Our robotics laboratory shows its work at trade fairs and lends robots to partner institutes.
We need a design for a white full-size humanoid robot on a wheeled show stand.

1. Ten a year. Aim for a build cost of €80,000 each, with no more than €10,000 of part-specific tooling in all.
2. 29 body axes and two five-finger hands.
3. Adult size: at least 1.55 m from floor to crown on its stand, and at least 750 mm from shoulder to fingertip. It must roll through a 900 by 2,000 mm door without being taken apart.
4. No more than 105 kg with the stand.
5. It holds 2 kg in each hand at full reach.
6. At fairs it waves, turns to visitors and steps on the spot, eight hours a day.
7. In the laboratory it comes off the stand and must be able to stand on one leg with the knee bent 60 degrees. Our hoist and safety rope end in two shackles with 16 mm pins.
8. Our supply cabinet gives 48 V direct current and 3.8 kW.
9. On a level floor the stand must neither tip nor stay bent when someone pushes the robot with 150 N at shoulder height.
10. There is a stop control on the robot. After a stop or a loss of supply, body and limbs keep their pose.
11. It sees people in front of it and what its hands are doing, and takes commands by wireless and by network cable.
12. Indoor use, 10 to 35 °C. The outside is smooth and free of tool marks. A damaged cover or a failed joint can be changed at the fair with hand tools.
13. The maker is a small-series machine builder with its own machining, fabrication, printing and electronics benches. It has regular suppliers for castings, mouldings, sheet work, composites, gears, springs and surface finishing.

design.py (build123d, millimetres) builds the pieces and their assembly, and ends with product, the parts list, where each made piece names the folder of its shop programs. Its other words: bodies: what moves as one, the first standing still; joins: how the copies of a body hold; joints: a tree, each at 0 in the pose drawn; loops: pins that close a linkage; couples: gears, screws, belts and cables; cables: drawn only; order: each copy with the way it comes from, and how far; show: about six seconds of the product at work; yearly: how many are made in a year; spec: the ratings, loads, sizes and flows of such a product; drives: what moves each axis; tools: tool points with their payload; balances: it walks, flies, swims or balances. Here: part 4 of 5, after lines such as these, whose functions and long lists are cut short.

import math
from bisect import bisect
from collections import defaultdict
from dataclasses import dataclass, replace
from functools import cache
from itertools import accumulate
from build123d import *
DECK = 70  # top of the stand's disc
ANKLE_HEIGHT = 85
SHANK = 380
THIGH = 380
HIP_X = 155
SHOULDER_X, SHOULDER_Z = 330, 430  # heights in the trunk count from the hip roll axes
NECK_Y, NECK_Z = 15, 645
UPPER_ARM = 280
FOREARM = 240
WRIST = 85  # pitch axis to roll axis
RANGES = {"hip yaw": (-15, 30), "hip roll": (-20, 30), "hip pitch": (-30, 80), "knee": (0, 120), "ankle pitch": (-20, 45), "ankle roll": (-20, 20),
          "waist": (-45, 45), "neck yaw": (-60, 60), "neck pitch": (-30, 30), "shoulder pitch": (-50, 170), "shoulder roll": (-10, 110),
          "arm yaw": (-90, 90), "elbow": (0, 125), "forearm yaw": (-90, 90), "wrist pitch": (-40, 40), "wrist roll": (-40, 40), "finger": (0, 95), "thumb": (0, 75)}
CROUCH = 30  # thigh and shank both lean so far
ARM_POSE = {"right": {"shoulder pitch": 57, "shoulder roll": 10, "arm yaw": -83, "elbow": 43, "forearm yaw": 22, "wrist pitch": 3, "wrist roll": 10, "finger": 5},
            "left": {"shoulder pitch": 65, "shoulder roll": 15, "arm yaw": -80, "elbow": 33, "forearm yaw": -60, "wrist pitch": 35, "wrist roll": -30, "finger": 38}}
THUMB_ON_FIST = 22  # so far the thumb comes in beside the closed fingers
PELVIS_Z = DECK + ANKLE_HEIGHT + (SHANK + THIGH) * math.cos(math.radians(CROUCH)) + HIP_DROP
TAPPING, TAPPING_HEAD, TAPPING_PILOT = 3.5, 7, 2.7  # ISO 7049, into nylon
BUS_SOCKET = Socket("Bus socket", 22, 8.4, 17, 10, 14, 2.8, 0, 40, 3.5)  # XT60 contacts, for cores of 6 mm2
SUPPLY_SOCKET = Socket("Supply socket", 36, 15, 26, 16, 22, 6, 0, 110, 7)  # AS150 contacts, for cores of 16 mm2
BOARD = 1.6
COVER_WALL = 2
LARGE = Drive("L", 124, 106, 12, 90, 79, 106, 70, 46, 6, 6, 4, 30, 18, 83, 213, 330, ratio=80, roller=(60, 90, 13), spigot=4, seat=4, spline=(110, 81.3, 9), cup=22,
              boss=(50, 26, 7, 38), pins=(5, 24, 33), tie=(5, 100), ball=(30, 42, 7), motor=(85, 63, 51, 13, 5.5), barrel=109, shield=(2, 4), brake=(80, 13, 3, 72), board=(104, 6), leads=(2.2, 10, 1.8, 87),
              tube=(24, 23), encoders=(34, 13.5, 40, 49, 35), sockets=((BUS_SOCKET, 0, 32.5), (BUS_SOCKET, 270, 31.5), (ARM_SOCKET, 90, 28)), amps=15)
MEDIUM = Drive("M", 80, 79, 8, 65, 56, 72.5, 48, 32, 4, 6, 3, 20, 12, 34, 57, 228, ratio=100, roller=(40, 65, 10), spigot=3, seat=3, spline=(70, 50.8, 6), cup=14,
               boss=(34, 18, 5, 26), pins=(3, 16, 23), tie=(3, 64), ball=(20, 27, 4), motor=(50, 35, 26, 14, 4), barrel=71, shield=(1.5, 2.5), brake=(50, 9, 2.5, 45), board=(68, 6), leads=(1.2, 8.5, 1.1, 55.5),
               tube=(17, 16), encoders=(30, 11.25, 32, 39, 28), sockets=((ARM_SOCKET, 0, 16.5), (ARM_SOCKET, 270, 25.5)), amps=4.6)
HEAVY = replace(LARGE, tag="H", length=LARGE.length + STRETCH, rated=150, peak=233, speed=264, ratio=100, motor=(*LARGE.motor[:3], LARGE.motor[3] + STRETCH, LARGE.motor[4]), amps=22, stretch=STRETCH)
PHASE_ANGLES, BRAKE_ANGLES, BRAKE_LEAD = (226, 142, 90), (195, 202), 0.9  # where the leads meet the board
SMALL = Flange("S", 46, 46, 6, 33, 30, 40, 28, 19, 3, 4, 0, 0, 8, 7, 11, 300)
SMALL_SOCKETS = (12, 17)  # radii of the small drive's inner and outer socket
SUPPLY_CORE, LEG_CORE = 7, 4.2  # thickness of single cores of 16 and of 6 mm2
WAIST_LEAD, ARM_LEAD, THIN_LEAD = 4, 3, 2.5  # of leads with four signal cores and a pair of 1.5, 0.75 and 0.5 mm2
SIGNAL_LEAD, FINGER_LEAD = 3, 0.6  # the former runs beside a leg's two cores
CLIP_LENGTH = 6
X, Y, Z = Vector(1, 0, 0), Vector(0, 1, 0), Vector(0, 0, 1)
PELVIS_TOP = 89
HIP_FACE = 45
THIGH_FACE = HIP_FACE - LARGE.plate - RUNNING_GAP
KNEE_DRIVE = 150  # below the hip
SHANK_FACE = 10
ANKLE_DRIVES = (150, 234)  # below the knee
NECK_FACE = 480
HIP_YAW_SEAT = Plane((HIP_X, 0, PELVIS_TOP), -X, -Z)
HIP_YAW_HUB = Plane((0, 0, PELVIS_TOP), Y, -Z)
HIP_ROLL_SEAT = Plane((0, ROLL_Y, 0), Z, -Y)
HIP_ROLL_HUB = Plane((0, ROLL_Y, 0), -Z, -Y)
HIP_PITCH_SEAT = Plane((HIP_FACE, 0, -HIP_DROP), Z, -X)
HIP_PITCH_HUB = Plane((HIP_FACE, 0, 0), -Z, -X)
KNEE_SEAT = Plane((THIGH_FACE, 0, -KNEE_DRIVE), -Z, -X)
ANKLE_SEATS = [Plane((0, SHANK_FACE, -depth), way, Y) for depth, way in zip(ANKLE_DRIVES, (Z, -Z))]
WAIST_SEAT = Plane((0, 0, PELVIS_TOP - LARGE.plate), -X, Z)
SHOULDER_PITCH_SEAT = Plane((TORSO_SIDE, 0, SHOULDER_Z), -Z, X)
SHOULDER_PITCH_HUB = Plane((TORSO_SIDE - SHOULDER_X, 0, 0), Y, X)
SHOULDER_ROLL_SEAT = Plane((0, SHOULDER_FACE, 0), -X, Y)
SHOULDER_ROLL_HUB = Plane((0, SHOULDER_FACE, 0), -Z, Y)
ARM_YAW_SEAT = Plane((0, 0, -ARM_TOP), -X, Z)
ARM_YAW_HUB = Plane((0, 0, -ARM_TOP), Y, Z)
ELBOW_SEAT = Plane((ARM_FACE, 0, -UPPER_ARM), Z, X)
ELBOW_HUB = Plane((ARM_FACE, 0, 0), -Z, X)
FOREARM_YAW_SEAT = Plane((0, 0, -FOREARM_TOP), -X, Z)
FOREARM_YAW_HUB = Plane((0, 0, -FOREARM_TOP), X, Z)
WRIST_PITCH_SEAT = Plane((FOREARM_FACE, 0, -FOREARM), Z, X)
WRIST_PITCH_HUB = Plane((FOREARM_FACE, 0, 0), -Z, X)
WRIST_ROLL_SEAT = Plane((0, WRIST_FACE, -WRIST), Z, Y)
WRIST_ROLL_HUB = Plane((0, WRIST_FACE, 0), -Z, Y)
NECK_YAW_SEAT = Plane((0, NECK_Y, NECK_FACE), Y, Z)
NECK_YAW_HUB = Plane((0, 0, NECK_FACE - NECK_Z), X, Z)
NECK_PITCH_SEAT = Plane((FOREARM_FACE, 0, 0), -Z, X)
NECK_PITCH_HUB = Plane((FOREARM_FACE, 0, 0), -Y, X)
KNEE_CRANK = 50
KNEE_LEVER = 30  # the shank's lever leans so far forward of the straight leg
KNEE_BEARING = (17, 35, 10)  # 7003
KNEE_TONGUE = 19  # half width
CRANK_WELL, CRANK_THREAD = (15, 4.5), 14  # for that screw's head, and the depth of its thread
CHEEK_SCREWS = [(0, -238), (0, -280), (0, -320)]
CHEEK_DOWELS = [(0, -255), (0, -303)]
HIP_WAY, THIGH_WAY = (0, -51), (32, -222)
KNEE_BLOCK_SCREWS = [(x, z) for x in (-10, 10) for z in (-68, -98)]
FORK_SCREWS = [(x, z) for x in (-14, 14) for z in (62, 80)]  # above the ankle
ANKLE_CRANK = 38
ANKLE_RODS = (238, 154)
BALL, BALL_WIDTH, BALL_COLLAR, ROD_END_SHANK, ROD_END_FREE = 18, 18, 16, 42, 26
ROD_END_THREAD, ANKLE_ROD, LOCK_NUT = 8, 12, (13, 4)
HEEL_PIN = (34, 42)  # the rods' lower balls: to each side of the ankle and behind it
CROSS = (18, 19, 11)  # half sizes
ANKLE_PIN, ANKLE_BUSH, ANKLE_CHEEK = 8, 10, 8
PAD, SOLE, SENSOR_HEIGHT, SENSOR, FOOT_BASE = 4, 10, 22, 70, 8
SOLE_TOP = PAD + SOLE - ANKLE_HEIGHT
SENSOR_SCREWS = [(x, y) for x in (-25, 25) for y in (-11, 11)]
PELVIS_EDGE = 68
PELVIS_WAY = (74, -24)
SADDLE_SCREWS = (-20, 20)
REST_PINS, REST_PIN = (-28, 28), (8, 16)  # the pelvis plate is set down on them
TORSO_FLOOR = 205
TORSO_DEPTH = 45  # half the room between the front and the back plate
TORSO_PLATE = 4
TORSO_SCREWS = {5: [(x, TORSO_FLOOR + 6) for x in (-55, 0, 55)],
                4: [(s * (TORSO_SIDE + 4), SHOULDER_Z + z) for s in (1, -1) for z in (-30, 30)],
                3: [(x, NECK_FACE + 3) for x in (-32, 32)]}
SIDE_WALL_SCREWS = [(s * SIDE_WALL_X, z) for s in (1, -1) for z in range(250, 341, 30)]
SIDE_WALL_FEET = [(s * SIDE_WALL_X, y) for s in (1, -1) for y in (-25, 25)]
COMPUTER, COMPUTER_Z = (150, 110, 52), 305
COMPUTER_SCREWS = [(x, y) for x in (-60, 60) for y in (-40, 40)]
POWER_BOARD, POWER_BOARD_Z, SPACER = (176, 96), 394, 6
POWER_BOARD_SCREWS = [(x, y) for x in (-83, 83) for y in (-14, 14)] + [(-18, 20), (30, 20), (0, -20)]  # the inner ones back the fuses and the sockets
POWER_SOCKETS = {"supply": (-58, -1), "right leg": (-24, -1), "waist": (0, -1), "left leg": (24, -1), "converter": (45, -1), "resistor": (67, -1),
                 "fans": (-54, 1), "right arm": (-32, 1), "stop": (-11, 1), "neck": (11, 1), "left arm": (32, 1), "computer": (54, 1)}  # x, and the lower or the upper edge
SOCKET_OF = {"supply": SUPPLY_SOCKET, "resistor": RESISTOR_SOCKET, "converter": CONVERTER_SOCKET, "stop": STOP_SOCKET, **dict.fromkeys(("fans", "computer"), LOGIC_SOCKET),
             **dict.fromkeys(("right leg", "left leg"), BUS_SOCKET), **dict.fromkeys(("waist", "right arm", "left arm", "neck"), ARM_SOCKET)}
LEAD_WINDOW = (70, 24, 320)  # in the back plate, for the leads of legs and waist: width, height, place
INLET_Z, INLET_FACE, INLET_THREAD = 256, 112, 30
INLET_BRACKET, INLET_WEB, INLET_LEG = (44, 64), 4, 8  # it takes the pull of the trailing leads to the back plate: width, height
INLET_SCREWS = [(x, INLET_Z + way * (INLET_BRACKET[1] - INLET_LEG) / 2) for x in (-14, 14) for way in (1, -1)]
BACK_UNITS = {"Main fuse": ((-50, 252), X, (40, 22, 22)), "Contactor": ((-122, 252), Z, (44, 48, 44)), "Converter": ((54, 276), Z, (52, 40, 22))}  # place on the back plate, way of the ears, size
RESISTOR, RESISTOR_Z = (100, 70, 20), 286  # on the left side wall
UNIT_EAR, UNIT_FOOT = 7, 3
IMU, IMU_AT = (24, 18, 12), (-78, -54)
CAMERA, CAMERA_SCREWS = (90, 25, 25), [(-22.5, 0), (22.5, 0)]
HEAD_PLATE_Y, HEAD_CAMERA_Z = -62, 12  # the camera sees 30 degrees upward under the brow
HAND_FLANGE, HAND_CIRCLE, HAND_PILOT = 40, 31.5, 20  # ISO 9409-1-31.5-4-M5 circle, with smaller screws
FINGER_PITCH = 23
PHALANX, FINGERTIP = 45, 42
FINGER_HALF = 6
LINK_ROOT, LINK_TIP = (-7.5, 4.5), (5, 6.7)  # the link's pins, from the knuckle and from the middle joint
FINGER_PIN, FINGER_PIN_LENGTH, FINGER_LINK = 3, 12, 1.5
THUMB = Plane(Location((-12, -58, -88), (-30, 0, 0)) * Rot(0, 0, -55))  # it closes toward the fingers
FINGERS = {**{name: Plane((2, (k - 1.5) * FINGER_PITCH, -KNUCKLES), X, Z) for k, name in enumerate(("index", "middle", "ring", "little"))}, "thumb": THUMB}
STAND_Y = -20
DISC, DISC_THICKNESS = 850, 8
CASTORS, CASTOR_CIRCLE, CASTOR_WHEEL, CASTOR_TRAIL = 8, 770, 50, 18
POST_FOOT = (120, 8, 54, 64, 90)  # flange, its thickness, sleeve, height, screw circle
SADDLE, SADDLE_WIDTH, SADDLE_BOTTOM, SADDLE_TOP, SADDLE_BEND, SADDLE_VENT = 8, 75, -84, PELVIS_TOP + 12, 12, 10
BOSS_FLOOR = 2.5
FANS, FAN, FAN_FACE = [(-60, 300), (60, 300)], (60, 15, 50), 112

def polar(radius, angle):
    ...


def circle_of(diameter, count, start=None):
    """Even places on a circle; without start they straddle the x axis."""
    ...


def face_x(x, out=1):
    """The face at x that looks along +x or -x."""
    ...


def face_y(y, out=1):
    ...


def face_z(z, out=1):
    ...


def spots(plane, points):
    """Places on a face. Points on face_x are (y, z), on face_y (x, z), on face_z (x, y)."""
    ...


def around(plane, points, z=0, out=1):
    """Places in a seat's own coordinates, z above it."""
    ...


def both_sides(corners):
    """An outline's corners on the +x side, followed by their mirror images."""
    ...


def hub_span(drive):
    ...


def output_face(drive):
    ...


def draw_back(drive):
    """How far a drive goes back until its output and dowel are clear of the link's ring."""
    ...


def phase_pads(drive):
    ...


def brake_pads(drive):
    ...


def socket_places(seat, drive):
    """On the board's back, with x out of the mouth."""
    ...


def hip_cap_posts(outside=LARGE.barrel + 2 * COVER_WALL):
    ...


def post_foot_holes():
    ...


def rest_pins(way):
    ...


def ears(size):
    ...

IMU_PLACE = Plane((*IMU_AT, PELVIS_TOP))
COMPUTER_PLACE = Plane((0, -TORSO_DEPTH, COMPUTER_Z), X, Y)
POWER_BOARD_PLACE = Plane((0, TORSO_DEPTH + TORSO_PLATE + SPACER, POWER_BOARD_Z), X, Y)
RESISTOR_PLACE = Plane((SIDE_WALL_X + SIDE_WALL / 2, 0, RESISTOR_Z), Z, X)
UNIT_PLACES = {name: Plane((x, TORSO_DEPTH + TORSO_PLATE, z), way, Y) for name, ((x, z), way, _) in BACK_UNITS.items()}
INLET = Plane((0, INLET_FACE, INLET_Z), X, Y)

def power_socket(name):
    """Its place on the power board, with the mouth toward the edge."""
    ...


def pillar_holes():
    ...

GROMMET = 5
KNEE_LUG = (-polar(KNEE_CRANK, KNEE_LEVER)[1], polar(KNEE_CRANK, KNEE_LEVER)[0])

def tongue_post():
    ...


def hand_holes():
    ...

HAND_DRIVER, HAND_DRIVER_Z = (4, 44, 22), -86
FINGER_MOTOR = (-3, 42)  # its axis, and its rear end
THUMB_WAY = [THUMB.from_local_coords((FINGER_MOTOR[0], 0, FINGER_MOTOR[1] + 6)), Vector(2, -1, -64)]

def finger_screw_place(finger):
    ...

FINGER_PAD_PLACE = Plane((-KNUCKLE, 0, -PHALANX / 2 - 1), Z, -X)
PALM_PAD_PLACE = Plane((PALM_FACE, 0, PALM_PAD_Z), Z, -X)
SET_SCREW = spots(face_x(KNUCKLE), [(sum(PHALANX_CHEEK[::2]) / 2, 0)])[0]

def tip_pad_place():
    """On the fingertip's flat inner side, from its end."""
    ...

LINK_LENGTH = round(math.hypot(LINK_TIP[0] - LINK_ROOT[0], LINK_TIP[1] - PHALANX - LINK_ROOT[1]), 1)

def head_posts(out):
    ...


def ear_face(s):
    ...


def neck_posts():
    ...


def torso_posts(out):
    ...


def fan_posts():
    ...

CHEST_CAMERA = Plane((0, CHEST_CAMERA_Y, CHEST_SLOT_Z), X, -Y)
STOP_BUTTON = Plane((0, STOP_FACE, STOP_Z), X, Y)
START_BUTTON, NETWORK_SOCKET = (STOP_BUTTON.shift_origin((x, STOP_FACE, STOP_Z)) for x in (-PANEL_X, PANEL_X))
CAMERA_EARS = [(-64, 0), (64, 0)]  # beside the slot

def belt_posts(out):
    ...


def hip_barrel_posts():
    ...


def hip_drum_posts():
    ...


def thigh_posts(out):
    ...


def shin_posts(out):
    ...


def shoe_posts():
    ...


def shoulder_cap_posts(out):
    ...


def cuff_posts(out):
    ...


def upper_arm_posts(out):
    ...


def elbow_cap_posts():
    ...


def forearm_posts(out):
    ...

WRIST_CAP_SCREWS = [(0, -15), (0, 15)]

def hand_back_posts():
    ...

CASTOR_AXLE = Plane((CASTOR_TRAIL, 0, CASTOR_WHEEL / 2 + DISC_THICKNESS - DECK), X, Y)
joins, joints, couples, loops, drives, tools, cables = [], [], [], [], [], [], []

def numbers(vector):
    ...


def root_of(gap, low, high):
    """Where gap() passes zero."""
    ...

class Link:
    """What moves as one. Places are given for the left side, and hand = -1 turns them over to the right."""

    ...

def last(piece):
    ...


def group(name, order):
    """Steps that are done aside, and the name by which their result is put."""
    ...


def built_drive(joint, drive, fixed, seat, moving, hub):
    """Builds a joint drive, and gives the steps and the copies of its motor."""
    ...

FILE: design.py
def drive_between(joint, drive, fixed, seat, moving, hub, driven=None, sideways=False, **rating):
    """Puts a drive on its seat, from behind or, over a girder's flanges, from the side. Gives the steps for that."""
    way_in = (-seat.z_dir, draw_back(drive), -100 * X) if sideways else (-seat.z_dir, 60 if drive is SMALL else 30)
    if drive is SMALL:
        motor = [fixed.put("Small drive case", seat), moving.put("Small drive output", hub)]
        order = [fixed.step(motor, *way_in)]
    else:
        building, motor = built_drive(joint, drive, fixed, seat, moving, hub)
        aside, name = group(joint + " drive", building)
        order = [aside, fixed.step(name, *way_in)]
    drives.append({"joint": driven or joint, "by": motor, "rated": drive.rated, "peak": drive.peak, "speed": drive.speed, "brake": drive is not SMALL, **rating})
    grip = drive.plate - drive.screw - 0.2
    return order + [fixed.screws(around(seat, circle_of(drive.mount_circle, drive.count), grip), drive.screw, grip)]


def hub_screws(link, hub, drive, sunk=False):
    top = hub_span(drive)[1] - sunk * (drive.screw + 0.2)
    return link.screws(around(hub, circle_of(drive.output_circle, drive.count), top), drive.screw, top - output_face(drive))


def bush(link, plate, face, drive=LARGE):
    """Glues a cable bush into a face of the last copy of plate."""
    joins.append([copy := link.put(f"Cable bush {drive.tag}", face), last(plate), "glue"])
    return link.step(copy, face.z_dir, drive.plate + 2)


def hub_bush(link, plate, hub, drive):
    return bush(link, plate, hub.offset(hub_span(drive)[1]), drive)


def hub_clip(link, plate, hub, drive):
    """Glues a lead clip into the slot of the last copy of plate."""
    joins.append([copy := link.put(f"Lead clip {drive.tag}", around(hub, [(drive.output / 2 + CLIP_LENGTH, 0)])[0]), last(plate), "glue"])
    return link.step(copy, hub.z_dir, drive.plate + 2)


def halves(link, first, second, size=3, travel=70):
    """Two half shells, each given as its copy and its bosses."""
    return [step for copy, posts in (first, second) for step in (link.step(copy, posts[0].z_dir, travel), link.shell_screws(posts, size, travel))]


def build_stand(base):
    deck = Plane((0, STAND_Y, DECK - PELVIS_Z))
    order = [base.fit("Stand disc", Z, 40, deck)]
    for k, under in enumerate(around(deck, circle_of(CASTOR_CIRCLE, CASTORS, 0), -DISC_THICKNESS)):
        under = Plane(under.origin, (*polar(1, 45 * k + 30), 0), Z)
        axle = Plane(under.from_local_coords(CASTOR_AXLE.origin), under.x_dir, under.y_dir)
        fork = base.spindle(f"castor {k + 1} swivel", f"castor {k + 1} fork", under)
        wheel = fork.spindle(f"castor {k + 1} roll", f"castor {k + 1} wheel", axle)
        order.append(base.step([base.put("Castor stem", under), fork.put("Castor fork", under), wheel.put("Castor wheel", axle)], -Z, 20))
    foot, post, saddle = base.put("Post foot", deck), base.put("Post", deck.offset(POST_FOOT[1])), base.put("Saddle")
    joins.extend([[post, foot, "weld"], [post, saddle, "weld"]])
    aside, name = group("post", [base.step(foot, Z), base.step(post, Z, 70), base.step(saddle, Z)])
    order += [aside, base.step(name, Z)]
    for way in (1, -1):
        pins = [base.put("Rest pin", place.offset(-REST_PIN[1])) for place in rest_pins(way)]
        order.append(base.step(pins, Y * way, 20))
        joins.extend([pin, saddle, "press"] for pin in pins)
    return order + [base.screws([place], 8, 0, length=16) for place in around(deck, post_foot_holes(), POST_FOOT[1])]


def build_foot(side, hand, shank):
    """Ankle and foot. Gives the foot, and the steps that build both under the shank."""
    ankle = Plane((0, 0, -SHANK))
    cross = shank.joint(side, "ankle pitch", "ankle cross", ankle.origin, -X, CROUCH)
    foot = cross.joint(side, "ankle roll", "foot", (0, 0, 0), Y * hand)
    plate, pad = foot.put("Sole plate", face_z(SOLE_TOP - SOLE)), foot.put("Sole pad", face_z(-ANKLE_HEIGHT))
    top = SOLE_TOP + SENSOR_HEIGHT + FOOT_BASE
    order = [foot.step(plate, Z), foot.fit("Force sensor", Z, 40, face_z(SOLE_TOP)), foot.screws(spots(face_z(SOLE_TOP - SOLE, -1), SENSOR_SCREWS), 5, 0, "Button screw", 16), foot.step(pad, -Z),
             foot.fit("Foot bracket", Z), foot.screws(spots(face_z(top), SENSOR_SCREWS), 5, FOOT_BASE), foot.fit("Shoe", Z, 120), foot.shell_screws(shoe_posts(), 4),
             foot.step(foot.put("Shoe tongue"), Z, 100), foot.shell_screws(tongue_post(), 4, 50)]
    block = cross.put("Ankle cross")
    bushes = [cross.put("Ankle bush", face_y(way * CROSS[1], way)) for way in (1, -1)]
    cross_steps, cross_group = group(f"{side} cross", [cross.step(block, Z), cross.step(bushes[0], Y), cross.step(bushes[1], -Y)])
    fork, pitch_pin = shank.put("Ankle fork", ankle), cross.put("Pitch pin", Plane((0, 0, 0), Z, X))
    sides = [shank.put("Pitch bush", spots(face_x(way * (CROSS[0] + 1), -way), [(0, -SHANK)])[0]) for way in (1, -1)]
    aside, name = group(f"{side} fork", [shank.step(fork, Z), shank.step(sides[0], -X, 10), shank.step(sides[1], X, 10), cross_steps, shank.step(cross_group, -Z), shank.step(pitch_pin, X, 60)])
    pin = foot.put("Ankle pin", face_y(-CROSS[1] - 1 - ANKLE_CHEEK))
    order += [aside, foot.step(name, Z, 60), foot.step(pin, Y, 80)]
    joins.extend([[pad, plate, "glue"], [pin, last("Foot bracket"), "press"], [pitch_pin, block, "press"], *[[bush, block, "press"] for bush in bushes], *[[bush, fork, "press"] for bush in sides]])
    return foot, order


def ankle_drive(side, k, shank, foot):
    """The upper (k = 0) or lower ankle drive with its crank and rod. Gives the steps for the drive, and those for the rod."""
    seat, way, length, name = ANKLE_SEATS[k], (1, -1)[k], ANKLE_RODS[k], f"{side} {('upper', 'lower')[k]} ankle"
    hub = Plane((0, 0, 0), X * way, Y)
    ball = hub.from_local_coords((ANKLE_CRANK, 0, hub_span(MEDIUM)[1] + BALL_WIDTH / 2))
    heel = Vector(way * HEEL_PIN[0], HEEL_PIN[1], 0)
    angle = root_of(lambda a: ((shank.frame * Location(seat.origin, Y, a) * Pos(ball)).position - foot.point(heel)).length - length, -60, 60)
    crank = shank.hinge(name + " crank", name + " crank", seat.origin, Y, angle)
    axes = [f"{side} ankle pitch", f"{side} ankle roll"]
    order = drive_between(name + " crank", MEDIUM, shank, seat, crank, hub, driven=axes[k], **{"rated": (68, 60)[k], "peak": (114, 100)[k], "speed": (200, 250)[k], "with": axes[1 - k]})
    order += [crank.fit("Ankle crank", Y, 20, hub), hub_screws(crank, hub, MEDIUM)]
    top, bottom = crank.point(ball), foot.point(heel)
    down = (bottom - top).normalized()
    square = lambda v: (v - down * v.dot(down)).normalized()
    bar = Link(name + " rod", Location())
    ends = [Plane(top, square(crank.way(Y)).cross(down), down), Plane(bottom, square(foot.way(X)).cross(down), -down)]
    joints.append({"name": name + " rod", "type": "ball", "on": crank.name, "moves": bar.name, "at": numbers(top), "axis": numbers(down)})
    loops.append({"between": [bar.name, foot.name], "type": "ball", "at": numbers(bottom), "axis": numbers(down)})
    balls = [crank.put("Rod end ball", Plane(ball, X, Y)), foot.put("Rod end ball", Plane(heel, Y, X))]
    build = [bar.fit(("Long ankle rod", "Short ankle rod")[k], down, 20, ends[0])]
    for end, copy in zip(ends, balls):
        build += [bar.fit("Lock nut", -end.z_dir, 20, end.offset(ROD_END_FREE - LOCK_NUT[1])), bar.step([bar.put("Rod end eye", end), copy], -end.z_dir, 30)]
    aside, whole = group(bar.name + " set", build)
    return order, [aside, shank.step(whole, Y, 60), crank.screws([Plane(ball + Y * BALL_WIDTH / 2, X, Y)], ROD_END_THREAD, 0, "Button screw", 25),
                   foot.screws([Plane(heel + X * way * BALL_WIDTH / 2, Y, X * way)], ROD_END_THREAD, 0, "Button screw", 30)]


def build_shank(side, thigh_link):
    shank = thigh_link.joint(side, "knee", "shank", (0, 0, -THIGH), X, 2 * CROUCH)
    shank.hand = 1  # both legs have the same shank
    foot, foot_order = build_foot(side, thigh_link.hand, shank)
    back = face_y(SHANK_FACE + MEDIUM.plate)
    (upper, upper_rod), (lower, lower_rod) = (ankle_drive(side, k, shank, foot) for k in (0, 1))
    aside, name = group(f"{side} foot set", foot_order)
    order = [shank.fit("Shank frame", Y), *upper, *lower, shank.fit("Knee block", -Y), shank.screws(spots(back, KNEE_BLOCK_SCREWS), 6, MEDIUM.plate + 2),
             aside, shank.step(name, -Z, 60), shank.screws(spots(back, [(x, z - SHANK) for x, z in FORK_SCREWS]), 6, MEDIUM.plate + 2), *upper_rod, *lower_rod]
    return shank, foot, order


def build_thigh(side, link):
    """Thigh with the knee's drive and linkage, and all that hangs on it."""
    leg = link.joint(side, "hip pitch", "thigh", HIP_PITCH_SEAT.origin - X * HIP_FACE, -X, CROUCH)
    shank, foot, shank_order = build_shank(side, leg)
    lean = KNEE_LEVER + 2 * CROUCH
    crank = leg.hinge(f"{side} knee crank", f"{side} knee crank", (0, 0, -KNEE_DRIVE), X, lean)
    hub = Plane((THIGH_FACE, 0, 0), Z, -X)
    bar = crank.hinge(f"{side} knee rod", f"{side} knee rod", (0, 0, KNEE_CRANK), X, -lean)
    loops.append({"between": [bar.name, shank.name], "at": numbers(shank.point((0, *KNEE_LUG))), "axis": numbers(shank.way(X))})
    plate = leg.put("Thigh plate", Plane.XY)
    order = [leg.step(plate, X), hub_bush(leg, "Thigh plate", HIP_PITCH_HUB, LARGE), bush(leg, "Thigh plate", *spots(face_x(THIGH_FACE), [THIGH_WAY])),
             *drive_between(crank.name, HEAVY, leg, KNEE_SEAT, crank, hub, driven=f"{side} knee")]
    along = Plane((0, 0, 0), -Z, X)
    rod_copy, bushes = bar.put("Knee rod", along), [bar.put("Crank bush", along), bar.put("Rod bush", along.shift_origin((0, 0, KNEE_DRIVE - THIGH)))]
    rod_steps, rod_group = group(bar.name + " set", [bar.step(rod_copy, X), bar.step(bushes, X)])
    crank_pin = crank.put("Crank pin", Plane((0, 0, KNEE_CRANK), Y, X))
    aside, name = group(crank.name + " set", [crank.fit("Knee crank", -X, 20, hub), rod_steps, bar.step(rod_group, -X), crank.step(crank_pin, -X),
                                              crank.screws(around(hub, [(KNEE_CRANK, 0)], hub_span(LARGE)[0] + CRANK_WELL[1], -1), 8, 0, "Button screw", 16)])
    order += [aside, crank.step(name, -X, 20), hub_screws(crank, hub, LARGE, True), hub_bush(crank, "Knee crank", hub, LARGE)]
    aside, name = group(f"{side} lower leg", shank_order)
    rod_pin = shank.put("Rod pin", Plane((-KNEE_TONGUE + 1, *KNEE_LUG), Y, X))
    order += [aside, shank.step(name, -Z, 100), leg.step(rod_pin, -X)]
    cheek, dowels = leg.put("Thigh cheek", Plane.XY), [leg.put("Dowel 5", place) for place in spots(face_x(THIGH_FACE - LARGE.plate - 9), CHEEK_DOWELS)]
    aside, name = group(f"{side} cheek", [leg.step(cheek, X), leg.step(dowels, X)])
    order += [aside, leg.step(name, -X, 60), leg.screws(spots(face_x(THIGH_FACE), CHEEK_SCREWS), 6, LARGE.plate)]
    on_pin = lambda x, way: Plane((x * leg.hand, 0, 0), Y, X * way * leg.hand)
    for way in (1, -1):
        inner = THIGH_FACE - KNEE_BEARING[2]
        order.append(leg.step(shank.put("Knee spacer", on_pin(way * KNEE_TONGUE, way)), X * way))
        order.append(leg.step([leg.put("Knee outer ring", spots(face_x(way * inner, way), [(0, -THIGH)])[0]), shank.put("Knee inner ring", on_pin(way * inner, way))], X * way))
    knee_pin = shank.put("Knee pin", on_pin(0, 1))
    order += [leg.step(knee_pin, X, 80), leg.step(shank.put("Knee washer", on_pin(-THIGH_FACE, -1)), -X), shank.screws([on_pin(-THIGH_FACE - 2, -1)], 8, 0, "Button screw", 16)]
    joins.extend([*[[bush, rod_copy, "press"] for bush in bushes], [crank_pin, last("Knee crank"), "press"], [rod_pin, last("Knee block"), "press"], [knee_pin, last("Knee block"), "press"],
                  *[[copy, cheek, "press"] for copy in dowels]])
    return leg, shank, foot, order

def build_leg(side, hand, base, trunk):
    """Gives the steps for the hip yaw drive on the pelvis plate, and those for the leg below it."""
    pelvis = Link(base.name, base.frame, hand)
    yoke = pelvis.joint(side, "hip yaw", "hip yoke", (HIP_X, 0, 0), Z)
    link = yoke.joint(side, "hip roll", "hip link", (0, 0, 0), -Y)
    yaw = drive_between(f"{side} hip yaw", LARGE, pelvis, HIP_YAW_SEAT, yoke, HIP_YAW_HUB)
    hip = [yoke.fit("Hip yoke", -Z), hub_screws(yoke, HIP_YAW_HUB, LARGE), hub_clip(yoke, "Hip yoke", HIP_YAW_HUB, LARGE), *drive_between(f"{side} hip roll", HEAVY, yoke, HIP_ROLL_SEAT, link, HIP_ROLL_HUB)]
    leg, shank, foot, thigh_order = build_thigh(side, link)
    wire_leg(side, trunk, pelvis, yoke, link, leg, shank, foot)
    aside, name = group(f"{side} thigh set", thigh_order)
    order = [link.step(link.handed("Hip link"), X), hub_bush(link, link.sided("Hip link"), HIP_ROLL_HUB, LARGE), bush(link, link.sided("Hip link"), *spots(face_x(HIP_FACE), [HIP_WAY])),
             *drive_between(f"{side} hip pitch", LARGE, link, HIP_PITCH_SEAT, leg, HIP_PITCH_HUB),
             aside, leg.step(name, -X, 160), hub_screws(leg, HIP_PITCH_HUB, LARGE), leg.fit("Hip drum", -X, 40, Plane.XY), leg.shell_screws(hip_drum_posts(), 4),
             *halves(leg, (leg.handed("Thigh outer"), thigh_posts(1)), (leg.handed("Thigh inner"), thigh_posts(-1)), 4, 170),
             *halves(shank, (shank.put("Shin front"), shin_posts(-1)), (shank.put("Shin back"), shin_posts(1)), 4, 80),
             link.fit("Hip cap", X, 70, HIP_PITCH_SEAT), *[link.screws([Plane(HIP_PITCH_SEAT.location * post.location).offset(BOSS_FLOOR)], 3, BOSS_FLOOR + COVER_WALL, well=14) for post in hip_cap_posts()]]
    aside, name = group(f"{side} leg", order)
    return yaw, hip, [aside, link.step(name, -Y, 400), hub_screws(link, HIP_ROLL_HUB, LARGE), link.step(link.handed("Hip barrel"), -Y, 150), link.shell_screws(hip_barrel_posts(), 4)]


def build_finger(side, name, hand, angle):
    plane = FINGERS[name]
    base = Link(hand.name, hand.place(plane))
    first = base.hinge(f"{side} {name}", f"{side} {name} phalanx", (0, 0, 0), Y, angle, RANGES.get(name, RANGES["finger"]))
    root, tip = Vector(LINK_ROOT[0], 0, LINK_ROOT[1]), Vector(LINK_TIP[0], 0, LINK_TIP[1])
    curl = root_of(lambda a: ((first.frame * Location((0, 0, -PHALANX), Y, a) * Pos(tip)).position - base.point(root)).length - LINK_LENGTH, -20, 80)
    second = first.hinge(f"{side} {name} curl", f"{side} {name} tip", (0, 0, -PHALANX), Y, curl)
    run = (base.frame.inverse() * Pos(second.point(tip))).position - root
    bar = base.hinge(f"{side} {name} link", f"{side} {name} link", root, Y)
    loops.append({"between": [bar.name, second.name], "at": numbers(second.point(tip)), "axis": numbers(base.way(Y))})
    motor, phalanx, fingertip = [base.put("Finger motor"), first.put("Finger shaft")], first.put("Phalanx"), second.put("Fingertip")
    outer = FINGER_HALF + 0.3 + FINGER_LINK + 0.1
    pins = [first.put("Fork pin", spots(face_y(-FINGER_HALF), [(0, -PHALANX)])[0]), base.put("Finger pin", spots(face_y(-outer, -1), [LINK_ROOT])[0]), second.put("Finger pin", spots(face_y(-outer, -1), [LINK_TIP])[0])]
    aside, whole = group(f"{side} {name} set", [base.step(motor, Y), base.step(phalanx, Y), first.fit("Set screw", X, 8, SET_SCREW), second.step(fingertip, X - Z), base.step(pins[0], Y),
                                                bar.fit("Finger link", -Y, 20, Plane(-Y * (FINGER_HALF + 0.3), run, -Y)), base.step(pins[1:], -Y)])
    pads = first.put("Finger pad", FINGER_PAD_PLACE), second.put("Tip pad", tip_pad_place())
    aside["steps"] += [first.step(pads[0], -X, 4), second.step(pads[1], -X, 4)]
    joins.extend([[pads[0], phalanx, "glue"], [pads[1], fingertip, "glue"], [pins[0], phalanx, "press"], [pins[1], motor[0], "press"], [pins[2], fingertip, "press"]])
    drives.append({"joint": f"{side} {name}", "by": motor, "rated": 0.3, "peak": 0.6, "speed": 120, "brake": True})  # no brake: the worm locks itself
    return [aside, base.step(whole, -Z, 60), base.screws([finger_screw_place(Plane.XY)], 2, 3)]


def build_hand(side, hand):
    palm, driver, pad = hand.handed("Palm"), hand.put("Hand driver", Plane.XY), hand.put("Palm pad", PALM_PAD_PLACE)
    order = [hand.step(palm, X), hand.step(driver, X), hand.step(pad, -X, 10)]
    joins.extend([[driver, palm, "glue"], [pad, palm, "glue"]])
    for name in FINGERS:
        order += build_finger(side, name, hand, min(ARM_POSE[side]["finger"], THUMB_ON_FIST if name == "thumb" else math.inf))
    # 2 kg are held in the fist. It shuts to 3 mm between tip pads and palm pad; four tips clench with 30 N in all at the peak torque, and the worms lock them there, rubber on both sides
    tools.append({"on": palm, "at": numbers(hand.point((-30, 0, -120))), "payload_kg": 2})
    return order + [hand.fit("Hand back", X, 30, Plane.XY), hand.screws([post.offset(BOSS_FLOOR) for post in hand_back_posts()], TAPPING, 0, "Tapping screw", 9.5),
                    hand.fit("Hand bracket", Z), hand.screws(spots(face_z(SMALL.plate - HAND_FLANGE), hand_holes()), TAPPING, 0, "Tapping screw", 16),
                    hub_clip(hand, "Hand bracket", WRIST_ROLL_HUB, SMALL)]


def build_arm(side, hand_sign, trunk):
    """Gives the steps for the shoulder plate, for the shoulder, and for the arm that hangs on it."""
    side_of_trunk = Link(trunk.name, trunk.frame, hand_sign)
    joint = lambda parent, kind, name, origin, axis: parent.joint(side, kind, name, origin, axis, ARM_POSE[side][kind])
    between = lambda kind, *rest: drive_between(f"{side} {kind}", *rest, sideways=kind.endswith("yaw"))
    shoulder = joint(side_of_trunk, "shoulder pitch", "shoulder", (SHOULDER_X, 0, SHOULDER_Z), -X)
    yoke = joint(shoulder, "shoulder roll", "arm yoke", (0, 0, 0), -Y)
    upper = joint(yoke, "arm yaw", "upper arm", (0, 0, 0), Z)
    elbow = joint(upper, "elbow", "elbow link", (0, 0, -UPPER_ARM), -X)
    fore = joint(elbow, "forearm yaw", "forearm", (0, 0, 0), Z)
    wrist = joint(fore, "wrist pitch", "wrist", (0, 0, -FOREARM), -X)
    hand = joint(wrist, "wrist roll", "hand", (0, 0, -WRIST), Y)
    wire_arm(side, trunk, side_of_trunk, shoulder, yoke, upper, elbow, fore, wrist, hand)
    plate = [side_of_trunk.fit("Shoulder plate", X, 40, Plane.XY), *between("shoulder pitch", MEDIUM, side_of_trunk, SHOULDER_PITCH_SEAT, shoulder, SHOULDER_PITCH_HUB)]
    over = Plane((0, 0, 0), X, Z * hand_sign)  # the right shoulder is the left one upside down
    caps = [shoulder.put(piece, over) for piece in ("Shoulder cap A", "Shoulder cap B")][::hand_sign]
    root = [shoulder.fit("Shoulder yoke", X, 40, over), hub_screws(shoulder, SHOULDER_PITCH_HUB, MEDIUM), hub_bush(shoulder, "Shoulder yoke", SHOULDER_PITCH_HUB, MEDIUM),
            *between("shoulder roll", MEDIUM, shoulder, SHOULDER_ROLL_SEAT, yoke, SHOULDER_ROLL_HUB),
            *halves(shoulder, (caps[0], shoulder_cap_posts(1)), (caps[1], shoulder_cap_posts(-1)))]
    aside, name = group(f"{side} hand set", build_hand(side, hand))
    order = [wrist.step(wrist.handed("Wrist link"), X), hub_bush(wrist, wrist.sided("Wrist link"), WRIST_PITCH_HUB, SMALL),
             *between("wrist roll", SMALL, wrist, WRIST_ROLL_SEAT, hand, WRIST_ROLL_HUB), wrist.fit("Wrist cap", -Y, 60, WRIST_ROLL_SEAT),
             wrist.shell_screws(around(WRIST_ROLL_SEAT, WRIST_CAP_SCREWS, -SMALL.length, -1)), aside, hand.step(name, Y), hub_screws(hand, WRIST_ROLL_HUB, SMALL, True)]
    aside, name = group(f"{side} wrist set", order)
    order = [fore.fit("Forearm", X, 40, Plane.XY), *between("forearm yaw", SMALL, fore, FOREARM_YAW_SEAT, elbow, FOREARM_YAW_HUB), *between("wrist pitch", SMALL, fore, WRIST_PITCH_SEAT, wrist, WRIST_PITCH_HUB),
             aside, wrist.step(name, X), hub_screws(wrist, WRIST_PITCH_HUB, SMALL, True), elbow.fit("Elbow link", Z, 40, Plane.XY), hub_screws(elbow, FOREARM_YAW_HUB, SMALL),
             hub_clip(elbow, "Elbow link", FOREARM_YAW_HUB, SMALL), hub_clip(elbow, "Elbow link", ELBOW_HUB, MEDIUM),
             *halves(fore, (fore.handed("Forearm outer"), forearm_posts(1)), (fore.handed("Forearm inner"), forearm_posts(-1)))]
    aside, name = group(f"{side} forearm set", order)
    order = [upper.fit("Upper arm", X, 40, Plane.XY), *between("arm yaw", MEDIUM, upper, ARM_YAW_SEAT, yoke, ARM_YAW_HUB), *between("elbow", MEDIUM, upper, ELBOW_SEAT, elbow, ELBOW_HUB),
             yoke.fit("Arm yoke", Z), hub_screws(yoke, ARM_YAW_HUB, MEDIUM), hub_clip(yoke, "Arm yoke", ARM_YAW_HUB, MEDIUM), hub_clip(yoke, "Arm yoke", SHOULDER_ROLL_HUB, MEDIUM),
             *halves(upper, (upper.handed("Upper arm outer"), upper_arm_posts(1)), (upper.handed("Upper arm inner"), upper_arm_posts(-1))),
             aside, elbow.step(name, X, 120), hub_screws(elbow, ELBOW_HUB, MEDIUM, True), elbow.fit("Elbow cap", X, 30, Plane.XY), elbow.shell_screws(elbow_cap_posts())]
    aside, name = group(f"{side} arm", order)
    arm = [aside, yoke.step(name, Y, 30), hub_screws(yoke, SHOULDER_ROLL_HUB, MEDIUM, True), *halves(yoke, (yoke.handed("Cuff front"), cuff_posts(-1)), (yoke.handed("Cuff back"), cuff_posts(1)))]
    return group(f"{side} shoulder plate", plate), root, arm


def build_head(trunk):
    """Gives the steps for the neck plate, and those for neck and head."""
    neck = trunk.joint("", "neck yaw", "neck", (0, NECK_Y, NECK_Z), Z)
    head = neck.joint("", "neck pitch", "head", (0, 0, 0), X)
    wire_neck(trunk, neck, head)
    plate = [trunk.fit("Neck plate", Z), *drive_between("neck yaw", SMALL, trunk, NECK_YAW_SEAT, neck, NECK_YAW_HUB)]
    front = HEAD_PLATE_Y - SMALL.plate
    camera = Plane((0, front, HEAD_CAMERA_Z), X, -Y)
    face, visor, discs = head.put("Helmet front"), head.put("Visor"), [head.put("Ear disc", ear_face(s)) for s in (1, -1)]
    joins.extend([[copy, face, "glue"] for copy in (visor, *discs)])
    frame_steps, frame = group("head frame set", [head.fit("Head frame", X), head.fit("Head camera", -Y, 20, camera),
                                                  head.screws(around(camera, CAMERA_SCREWS, -SMALL.plate, -1), 3, SMALL.plate)])
    face_steps, face_name = group("face", [head.step(face, Y), head.step(visor, -Y, 140), head.step(discs[0], X), head.step(discs[1], -X)])
    order = [neck.fit("Neck link", Z), hub_screws(neck, NECK_YAW_HUB, SMALL), hub_bush(neck, "Neck link", NECK_YAW_HUB, SMALL), neck.fit("Neck sleeve", Z, 180), neck.shell_screws(neck_posts()),
             *drive_between("neck pitch", SMALL, neck, NECK_PITCH_SEAT, head, NECK_PITCH_HUB), frame_steps, head.step(frame, X, 100), hub_screws(head, NECK_PITCH_HUB, SMALL),
             face_steps, head.step(face_name, -Y, 200), head.fit("Helmet back", Y, 160), head.screws([post.offset(BOSS_FLOOR) for post in head_posts(1)], TAPPING, 0, "Tapping screw", 19)]
    return group("neck plate set", plate), order


def build_torso(trunk, blocks):
    """Gives the steps for the torso's box with its electrics, and those for its shells."""
    outside = TORSO_DEPTH + TORSO_PLATE
    aside, name = group("floor set", [trunk.fit("Torso floor", Z), trunk.step([trunk.put("Side wall", Plane((0, 0, 0), X * way, Z)) for way in (1, -1)], Z),
                                      trunk.screws(spots(face_z(TORSO_FLOOR, -1), SIDE_WALL_FEET), 5, 12), trunk.fit("Braking resistor", X, 20, RESISTOR_PLACE),
                                      trunk.screws(around(RESISTOR_PLACE, ears(RESISTOR), UNIT_FOOT), 3, UNIT_FOOT + 2)])
    box = [trunk.fit("Waist pillar", Z), hub_screws(trunk, WAIST_SEAT, LARGE), hub_bush(trunk, "Waist pillar", WAIST_SEAT, LARGE),
           trunk.fit("Waist grommet", Z, 10, face_z(TORSO_FLOOR + 1.8 - GROMMET)), aside, trunk.step(name, Z), trunk.screws(spots(face_z(TORSO_FLOOR + 12), pillar_holes()), 6, 12)]
    joins.append([last("Waist grommet"), last("Waist pillar"), "glue"])
    edge = lambda way, size, keep=lambda x: True: trunk.screws(spots(face_y(way * outside, way), [p for p in TORSO_SCREWS[size] if keep(p[0])]), size, TORSO_PLATE + 2)
    walls = lambda way: trunk.screws(spots(face_y(way * outside, way), SIDE_WALL_SCREWS), 5, TORSO_PLATE + 2)
    aside, name = group("front plate set", [trunk.fit("Front plate", Y, 20, Plane((0, -TORSO_DEPTH, 0), X, -Y)), trunk.fit("Computer", Y, 20, COMPUTER_PLACE),
                                            trunk.screws(around(COMPUTER_PLACE, COMPUTER_SCREWS, -TORSO_PLATE, -1), 4, TORSO_PLATE)])
    box += [aside, trunk.step(name, -Y, 80), edge(-1, 5), walls(-1)]
    for (aside, name), (size, keep) in zip(blocks, ((4, lambda x: x < 0), (4, lambda x: x > 0), (3, lambda x: True))):
        box += [aside, trunk.step(name, Y, 120), edge(-1, size, keep)]
    board, sockets = trunk.put("Power board", POWER_BOARD_PLACE), [trunk.put(SOCKET_OF[name].name, power_socket(name)) for name in POWER_SOCKETS]
    board_steps, board_group = group("power board set", [trunk.step(board, Y), trunk.step(sockets, Y)])
    joins.extend([socket, board, "solder"] for socket in sockets)
    order = [trunk.fit("Back plate", Y, 20, Plane((0, outside, 0), X, -Y)), trunk.step([trunk.put("Spacer", place) for place in around(POWER_BOARD_PLACE, POWER_BOARD_SCREWS, -SPACER)], Y),
             board_steps, trunk.step(board_group, Y), trunk.screws(around(POWER_BOARD_PLACE, POWER_BOARD_SCREWS, BOARD), 3, 0, length=12)]
    for unit, place in UNIT_PLACES.items():
        order += [trunk.fit(unit, Y, 20, place), trunk.screws(around(place, ears(BACK_UNITS[unit][2]), UNIT_FOOT), 3, UNIT_FOOT)]
    aside, name = group("inlet set", [trunk.fit("Inlet bracket", Y), trunk.fit("Supply inlet", Y, 40, INLET), trunk.fit("Inlet nut", -Y, 70, INLET.offset(-INLET_WEB - 6))])
    order += [aside, trunk.step(name, Y), trunk.screws(spots(face_y(TORSO_DEPTH, -1), INLET_SCREWS), 5, TORSO_PLATE + 2)]
    aside, name = group("back plate set", order)
    box += [aside, trunk.step(name, Y), edge(1, 5), walls(1), edge(1, 4), edge(1, 3)]
    chest_steps, chest = group("chest set", [trunk.fit("Chest", Y), trunk.fit("Chest camera", Y, 40, CHEST_CAMERA), trunk.screws(around(CHEST_CAMERA, CAMERA_EARS, 0, -1), TAPPING, 0, "Tapping screw", 13)])
    order = [trunk.fit("Back", Y)]
    for k, (x, z) in enumerate(FANS):
        place = Plane((x, FAN_FACE - FAN[1], z), X, Y)
        blades = trunk.spindle(f"fan {k + 1}", f"fan {k + 1} rotor", place)
        order.append(trunk.step([trunk.put("Fan frame", place), blades.put("Fan rotor", place)], -Y))
    button = Link("stop button", trunk.frame)
    joints.append({"name": "stop button", "type": "slide", "on": trunk.name, "moves": button.name, "at": numbers(trunk.point(STOP_BUTTON.origin)), "axis": [0, -1, 0], "range": [0, 5]})
    order += [trunk.screws([Plane(post.origin - Y * FAN[1], X, -Y) for post in fan_posts()], TAPPING, 0, "Tapping screw", 22),
              trunk.step([trunk.put("Stop button body", STOP_BUTTON), button.put("Stop button head", STOP_BUTTON)], Y, 60), trunk.fit("Stop button nut", -Y, 60, STOP_BUTTON.offset(-9))]
    for unit, place in (("Start button", START_BUTTON), ("Network socket", NETWORK_SOCKET)):
        order += [trunk.fit(unit, Y, 40, place), trunk.fit("Panel nut", -Y, 40, place.offset(-7))]
    back_steps, back = group("back set", order)
    shells = [chest_steps, trunk.step(chest, -Y, 180), trunk.screws([Plane(post.origin + Y * TORSO_PLATE, X, Y) for post in torso_posts(-1)], TAPPING, 0, "Tapping screw", 16),
              back_steps, trunk.step(back, Y, 180), trunk.shell_screws(torso_posts(1), 4)]
    return box, shells


def build_robot():
    base = Link("pelvis", Pos(0, 0, PELVIS_Z))
    order = build_stand(base)
    trunk = base.joint("", "waist", "torso", (0, 0, 0), Z)
    legs = [build_leg(side, hand, base, trunk) for side, hand in (("right", -1), ("left", 1))]
    arms = [build_arm(side, hand, trunk) for side, hand in (("right", -1), ("left", 1))]
    wire_trunk(base, trunk)
    neck_plate, head = build_head(trunk)
    box, shells = build_torso(trunk, [arms[0][0], arms[1][0], neck_plate])
    aside, name = group("pelvis set", [base.fit("Pelvis plate", Z), *[bush(base, "Pelvis plate", face) for face in spots(face_z(PELVIS_TOP), both_sides([PELVIS_WAY]))],
                                       *drive_between("waist", LARGE, base, WAIST_SEAT, trunk, WAIST_SEAT), *legs[0][0], *legs[1][0], *legs[0][1], *legs[1][1],
                                       base.fit("Inertial unit", Z, 20, IMU_PLACE), base.screws(around(IMU_PLACE, ears(IMU), UNIT_FOOT), 3, UNIT_FOOT)])
    order += [aside, base.step(name, Z, 200)]
    order += [base.screws(spots(face_y(way * (PELVIS_EDGE + SADDLE), way), [(x, PELVIS_TOP - 6) for x in SADDLE_SCREWS]), 6, SADDLE) for way in (1, -1)]
    belt_order = [base.fit("Belt front", -Y, 150), base.shell_screws(belt_posts(-1), 4), base.fit("Belt back", Y, 150), base.shell_screws(belt_posts(1), 4)]
    return order + legs[0][2] + legs[1][2] + box + belt_order + arms[0][1] + arms[1][1] + head + shells + arms[0][2] + arms[1][2]


BEND = 3.3  # radius of their bends, in thicknesses
TRAILING_LEADS = [(0, 300, 800), (0, 355, 200), (-70, 465, 3.5), (-270, 395, 3.5), (-550, 390, 3.5)]  # clear of the disc's rim


def cable(d, marks, finish):
    cables.append({"d": d, "finish": finish, "through": [[name, numbers(point), numbers(way)] for name, point, way in marks]})


def lead(d, *corners, finish="black rubber", radius=None):
    """A cable laid along (link, point) corners, each of which is rounded."""
    names, points = [link.name for link, _ in corners], [link.point(point) for link, point in corners]
    ways = [(b - a).normalized() for a, b in zip(points, points[1:])]
    marks = [(names[0], points[0], ways[0])]
    for name, point, before, after in zip(names[1:], points[1:], ways, ways[1:]):
        reach = max((radius or BEND * d) * math.tan(math.radians(before.get_angle(after)) / 2), d)
        marks += [(name, point - before * reach, before), (name, point + after * reach, after)]
    cable(d, marks + [(names[-1], points[-1], ways[-1])], finish)


def harness(*corners):
    """Two power cores with a signal lead between them, side by side. A corner is (link, point), where they bend flat, or (link, point, the way in which they lie side by side)."""
    names, points = [link.name for link, *_ in corners], [link.point(point) for link, point, *_ in corners]
    ways, beside = [(b - a).normalized() for a, b in zip(points, points[1:])], (LEG_CORE + SIGNAL_LEAD) / 2
    marks = []
    for (link, _, *given), name, point, before, after in zip(corners, names, points, ways[:1] + ways, ways + ways[-1:]):
        angle = before.get_angle(after)
        axis = before.cross(after).normalized() if angle > 0.1 else before
        side = link.way(given[0]) if given else axis
        side = (side - before * side.dot(before)).normalized() * (-1 if marks and side.dot(marks[-1][3]) < 0 else 1)
        if angle > 0.1:
            reach = max((BEND * LEG_CORE + beside * abs(side.dot(axis.cross(before)))) * math.tan(math.radians(angle) / 2), LEG_CORE)
            marks += [(name, point - before * reach, before, side), (name, point + after * reach, after, side.rotate(Axis((0, 0, 0), axis), angle))]
        else:
            marks.append((name, point, before, side))
    for d, offset, finish in ((LEG_CORE, beside, "red rubber"), (SIGNAL_LEAD, 0, "grey rubber"), (LEG_CORE, -beside, "black rubber")):
        cable(d, [(name, point + side * offset, way) for name, point, way, side in marks], finish)


def on(link, *points):
    return [(link, point) for point in points]


def plug_of(link, place, socket, *runs):
    """Where a lead leaves a plug, and corners so far in front of it. A leg's harness leaves it flat."""
    corners = on(link, *[place.from_local_coords((socket.depth / 2 + socket.plug + run, 0, socket.height / 2)) for run in (0, *runs)])
    return [(*corners[0], place.y_dir), *corners[1:]] if socket.amps == BUS_SOCKET.amps else corners


def drive_plug(link, seat, drive, k, *runs):
    return plug_of(Link(link.name, link.place(seat)), socket_places(Plane.XY, drive)[k], drive.sockets[k][0], *runs)


def inlet_of(link, seat, drive, *runs):
    """The last corners of a lead that plugs into the socket at a drive's rim."""
    if drive is SMALL:
        return [(link, seat.from_local_coords((SMALL_SOCKETS[1], 0, 2 - SMALL.length)))]
    return drive_plug(link, seat, drive, 0, *runs)[::-1]


def rear_of(link, seat, drive, k=1):
    """A socket that faces a drive's tube, and the corner at which its lead turns into it."""
    if drive is SMALL:
        return on(link, *[seat.from_local_coords((x, 0, 2 - SMALL.length)) for x in (SMALL_SOCKETS[0], -drive.way / 4)])
    return drive_plug(link, seat, drive, k, 12 if drive is MEDIUM else 14.5)


def through(link, seat, moving, hub, drive, beyond=-2.5, k=1):
    """From a drive's rear socket through its tube, to a corner in the hub's slot or beyond the hub."""
    return rear_of(link, seat, drive, k) + on(moving, hub.from_local_coords((-2 if drive.way == LARGE.way else -drive.way / 4, 0, hub_span(drive)[1] + beyond)))


def wire_drive(link, seat, drive):
    """The motor's three leads through the end shield and past the brake, and the brake's two, to their pads."""
    z, (outside, bore_d, _, _, overhang) = drive.levels, drive.motor
    run = lambda *corners: on(Link(link.name, link.place(seat)), *[(*place, height) for place, height in corners])
    for angle, pad in zip(PHASE_ANGLES, phase_pads(drive)):
        lead(drive.leads[0], *run((polar((outside + bore_d) / 4, angle), z["stack back"] - overhang), (pad, z["brake"] - 1), (pad, z["board"])))
    for pad in brake_pads(drive):
        lead(BRAKE_LEAD, *run((pad, z["brake back"]), (pad, z["board"])), finish="red rubber")


def board_outlet(trunk, name, *runs):
    return plug_of(trunk, power_socket(name), SOCKET_OF[name], *runs)


def wire_leg(side, trunk, pelvis, yoke, link, leg, shank, foot):
    s, (way_x, way_y), window = leg.hand, PELVIS_WAY, LEAD_WINDOW[2]
    lane, x = LEG_CORE, POWER_SOCKETS[f"{side} leg"][0]  # the waist's lead runs between the two legs'
    harness(*board_outlet(trunk, f"{side} leg", 17), (trunk, (x, 26, window)), (trunk, (9 * s, 24, 268), Y), (trunk, (lane * s, 0, 226), Y), (pelvis, (lane, 0, -48), Y),
            (pelvis, (way_x, way_y, -48)), (pelvis, (way_x, way_y, 130), Y), *inlet_of(pelvis, HIP_YAW_SEAT, LARGE, 30))
    harness(*through(pelvis, HIP_YAW_SEAT, yoke, HIP_YAW_HUB, LARGE, -6), *inlet_of(yoke, HIP_ROLL_SEAT, HEAVY, 19))
    harness(*through(yoke, HIP_ROLL_SEAT, link, HIP_ROLL_HUB, HEAVY, 20), *on(link, (18, *HIP_WAY), (60, *HIP_WAY), (72, 0, -77)), *inlet_of(link, HIP_PITCH_SEAT, LARGE, 14))
    harness(*through(link, HIP_PITCH_SEAT, leg, HIP_PITCH_HUB, LARGE, 18), *on(leg, (2, 0, -72), (0, 46, -110), (0, 46, -190), (0, *THIGH_WAY), (60, *THIGH_WAY), (112, 0, -215)),
            *inlet_of(leg, KNEE_SEAT, HEAVY, 14))
    lead(ARM_LEAD, *through(leg, KNEE_SEAT, leg, KNEE_SEAT, HEAVY, 32, k=2), *on(leg, (-42, 18, -225), (-42, 18, -330), (-42, 6, 12 - THIGH)),
         *on(shank, (-42 * s, 6, -36), (-30 * s, -44, -78)), *inlet_of(shank, ANKLE_SEATS[0], MEDIUM, 22))
    upper, lower = (drive_plug(shank, seat, MEDIUM, 1, 10.5) for seat in ANKLE_SEATS)
    lead(ARM_LEAD, *upper, *on(shank, (0, -71.5, -ANKLE_DRIVES[0] - 16), (0, -71.5, 16 - ANKLE_DRIVES[1])), *lower[::-1])
    lead(THIN_LEAD, *inlet_of(shank, ANKLE_SEATS[1], MEDIUM, 8)[::-1], *on(shank, (12, -56, -288), (40, -20, -315), (42, -8, 18 - SHANK)),
         *on(foot, (42, -8, -18), (46, -8, SOLE_TOP + 11), (SENSOR / 2 - 3, -8, SOLE_TOP + 11)))


def wire_arm(side, trunk, flank, shoulder, yoke, upper, elbow, fore, wrist, hand):
    lead(ARM_LEAD, *board_outlet(trunk, f"{side} arm", 12), *on(flank, (44, 20, 457), (84, 10, 376)), *inlet_of(flank, SHOULDER_PITCH_SEAT, MEDIUM, 22))
    lead(ARM_LEAD, *through(flank, SHOULDER_PITCH_SEAT, shoulder, SHOULDER_PITCH_HUB, MEDIUM, 20), *inlet_of(shoulder, SHOULDER_ROLL_SEAT, MEDIUM, 24))
    lead(ARM_LEAD, *through(shoulder, SHOULDER_ROLL_SEAT, yoke, SHOULDER_ROLL_HUB, MEDIUM), (yoke, (0, 50.5, -55.5)), *through(upper, ARM_YAW_SEAT, yoke, ARM_YAW_HUB, MEDIUM)[::-1])
    lead(ARM_LEAD, *inlet_of(upper, ARM_YAW_SEAT, MEDIUM, 10.4)[::-1], *on(upper, (-41, 13, -172), (-36, 12, -224)), *inlet_of(upper, ELBOW_SEAT, MEDIUM, 7))
    lead(THIN_LEAD, *through(upper, ELBOW_SEAT, elbow, ELBOW_HUB, MEDIUM), (elbow, (55.5, 0, -57)), *through(fore, FOREARM_YAW_SEAT, elbow, FOREARM_YAW_HUB, SMALL, -2)[::-1])
    lead(THIN_LEAD, *inlet_of(fore, FOREARM_YAW_SEAT, SMALL), *on(fore, (-31, 0, -112), (-28, 14, -140), (-20, 14, -200), (-20, 0, -215)), *inlet_of(fore, WRIST_PITCH_SEAT, SMALL))
    lead(THIN_LEAD, *through(fore, WRIST_PITCH_SEAT, wrist, WRIST_PITCH_HUB, SMALL, 3.5), *on(wrist, (40, -14, -40), (20, -26, -44), (0, -26, -44)), *inlet_of(wrist, WRIST_ROLL_SEAT, SMALL))
    lead(THIN_LEAD, *through(wrist, WRIST_ROLL_SEAT, hand, WRIST_ROLL_HUB, SMALL, -2), *on(hand, (0, 29, -31), (0, -2, -31), (1, 1, -55), (4, 1, HAND_DRIVER_Z + 11)))
    for finger in FINGERS.values():
        motor, y = finger.from_local_coords((FINGER_MOTOR[0], 0, FINGER_MOTOR[1])), finger.origin.Y
        if finger is THUMB:
            way, across = [motor, *THUMB_WAY, (4, -2, HAND_DRIVER_Z + 11)], X
        else:
            way, across = [motor + Z * 0.5, *[(3, 0.75 * y, -99.3)] * (abs(y) > FINGER_PITCH), (4, 0.6 * y, HAND_DRIVER_Z - 11)], Y
        for side, colour in ((1, "red rubber"), (0, "yellow rubber"), (-1, "black rubber")):
            lead(FINGER_LEAD, *on(hand, *[Vector(point) + across * side * FINGER_LEAD for point in way]), finish=colour, radius=4)


def wire_neck(trunk, neck, head):
    lead(THIN_LEAD, *board_outlet(trunk, "neck", 10), *on(trunk, (2, 43, 459), (0, 43, NECK_FACE - 44)), *inlet_of(trunk, NECK_YAW_SEAT, SMALL))
    lead(THIN_LEAD, *through(trunk, NECK_YAW_SEAT, neck, NECK_YAW_HUB, SMALL, 20), (neck, (-20, 0, -60)), *inlet_of(neck, NECK_PITCH_SEAT, SMALL))
    lead(ARM_LEAD, *on(head, (-CAMERA[0] / 2, HEAD_PLATE_Y - 18, HEAD_CAMERA_Z), (-62, HEAD_PLATE_Y - 18, HEAD_CAMERA_Z), (-62, -20, 30), (-38, 10, 0)), *on(neck, (-36, 10, -60), (-30, -24, -100), (-42, 6, -136)),
         *on(trunk, (-56, 15, NECK_FACE), (-56, -20, 420), (-56, -20, COMPUTER_Z + COMPUTER[1] / 2)))  # the camera's USB cable lies slack in the sleeve


def wire_supply(base, trunk):
    """From the plug down behind the middle of the robot and away over the floor; inside, plus through fuse and contactor, and minus straight to the power board."""
    (fuse_x, z), _, (fuse, _, _) = BACK_UNITS["Main fuse"]
    (contactor_x, _), _, (height, width, _) = BACK_UNITS["Contactor"]
    (_, end), = board_outlet(trunk, "supply")
    plus, minus = (end + X * way * SUPPLY_SOCKET.pins / 2 for way in (-1, 1))
    for k, finish in ((-4, "red rubber"), (4, "black rubber")):
        lead(SUPPLY_CORE, *on(trunk, (0, INLET_FACE + 34, INLET_Z + k), (k, 270, INLET_Z + k)), *on(base, *[(x + k, y - k, h - PELVIS_Z) for x, y, h in TRAILING_LEADS]), finish=finish, radius=70)
    for way in ([(0, INLET_FACE - 26, z), (0, 62, z), (fuse_x + fuse / 2, 62, z)], [(fuse_x - fuse / 2, 62, z), (contactor_x + width / 2, 62, z)],
                [(contactor_x, end.Y, z + height / 2), (contactor_x, end.Y, end.Z - 28), plus - Z * 28, plus]):
        lead(SUPPLY_CORE, *on(trunk, *way), finish="red rubber")
    lead(SUPPLY_CORE, *on(trunk, (0, INLET_FACE - 26, INLET_Z + 4), (0, 62, INLET_Z + 4), minus - Z * 47, minus))
    lead(THIN_LEAD, *on(trunk, (fuse_x - 8, end.Y, z + 11)), (trunk, end))  # the fused tap, for the converter
    lead(THIN_LEAD, *on(trunk, (contactor_x + width / 2, 74, z + 16), (end.X, 74, z + 16), end + Y * 4 - Z * 14, end + Y * 4))  # coil and mirror contact
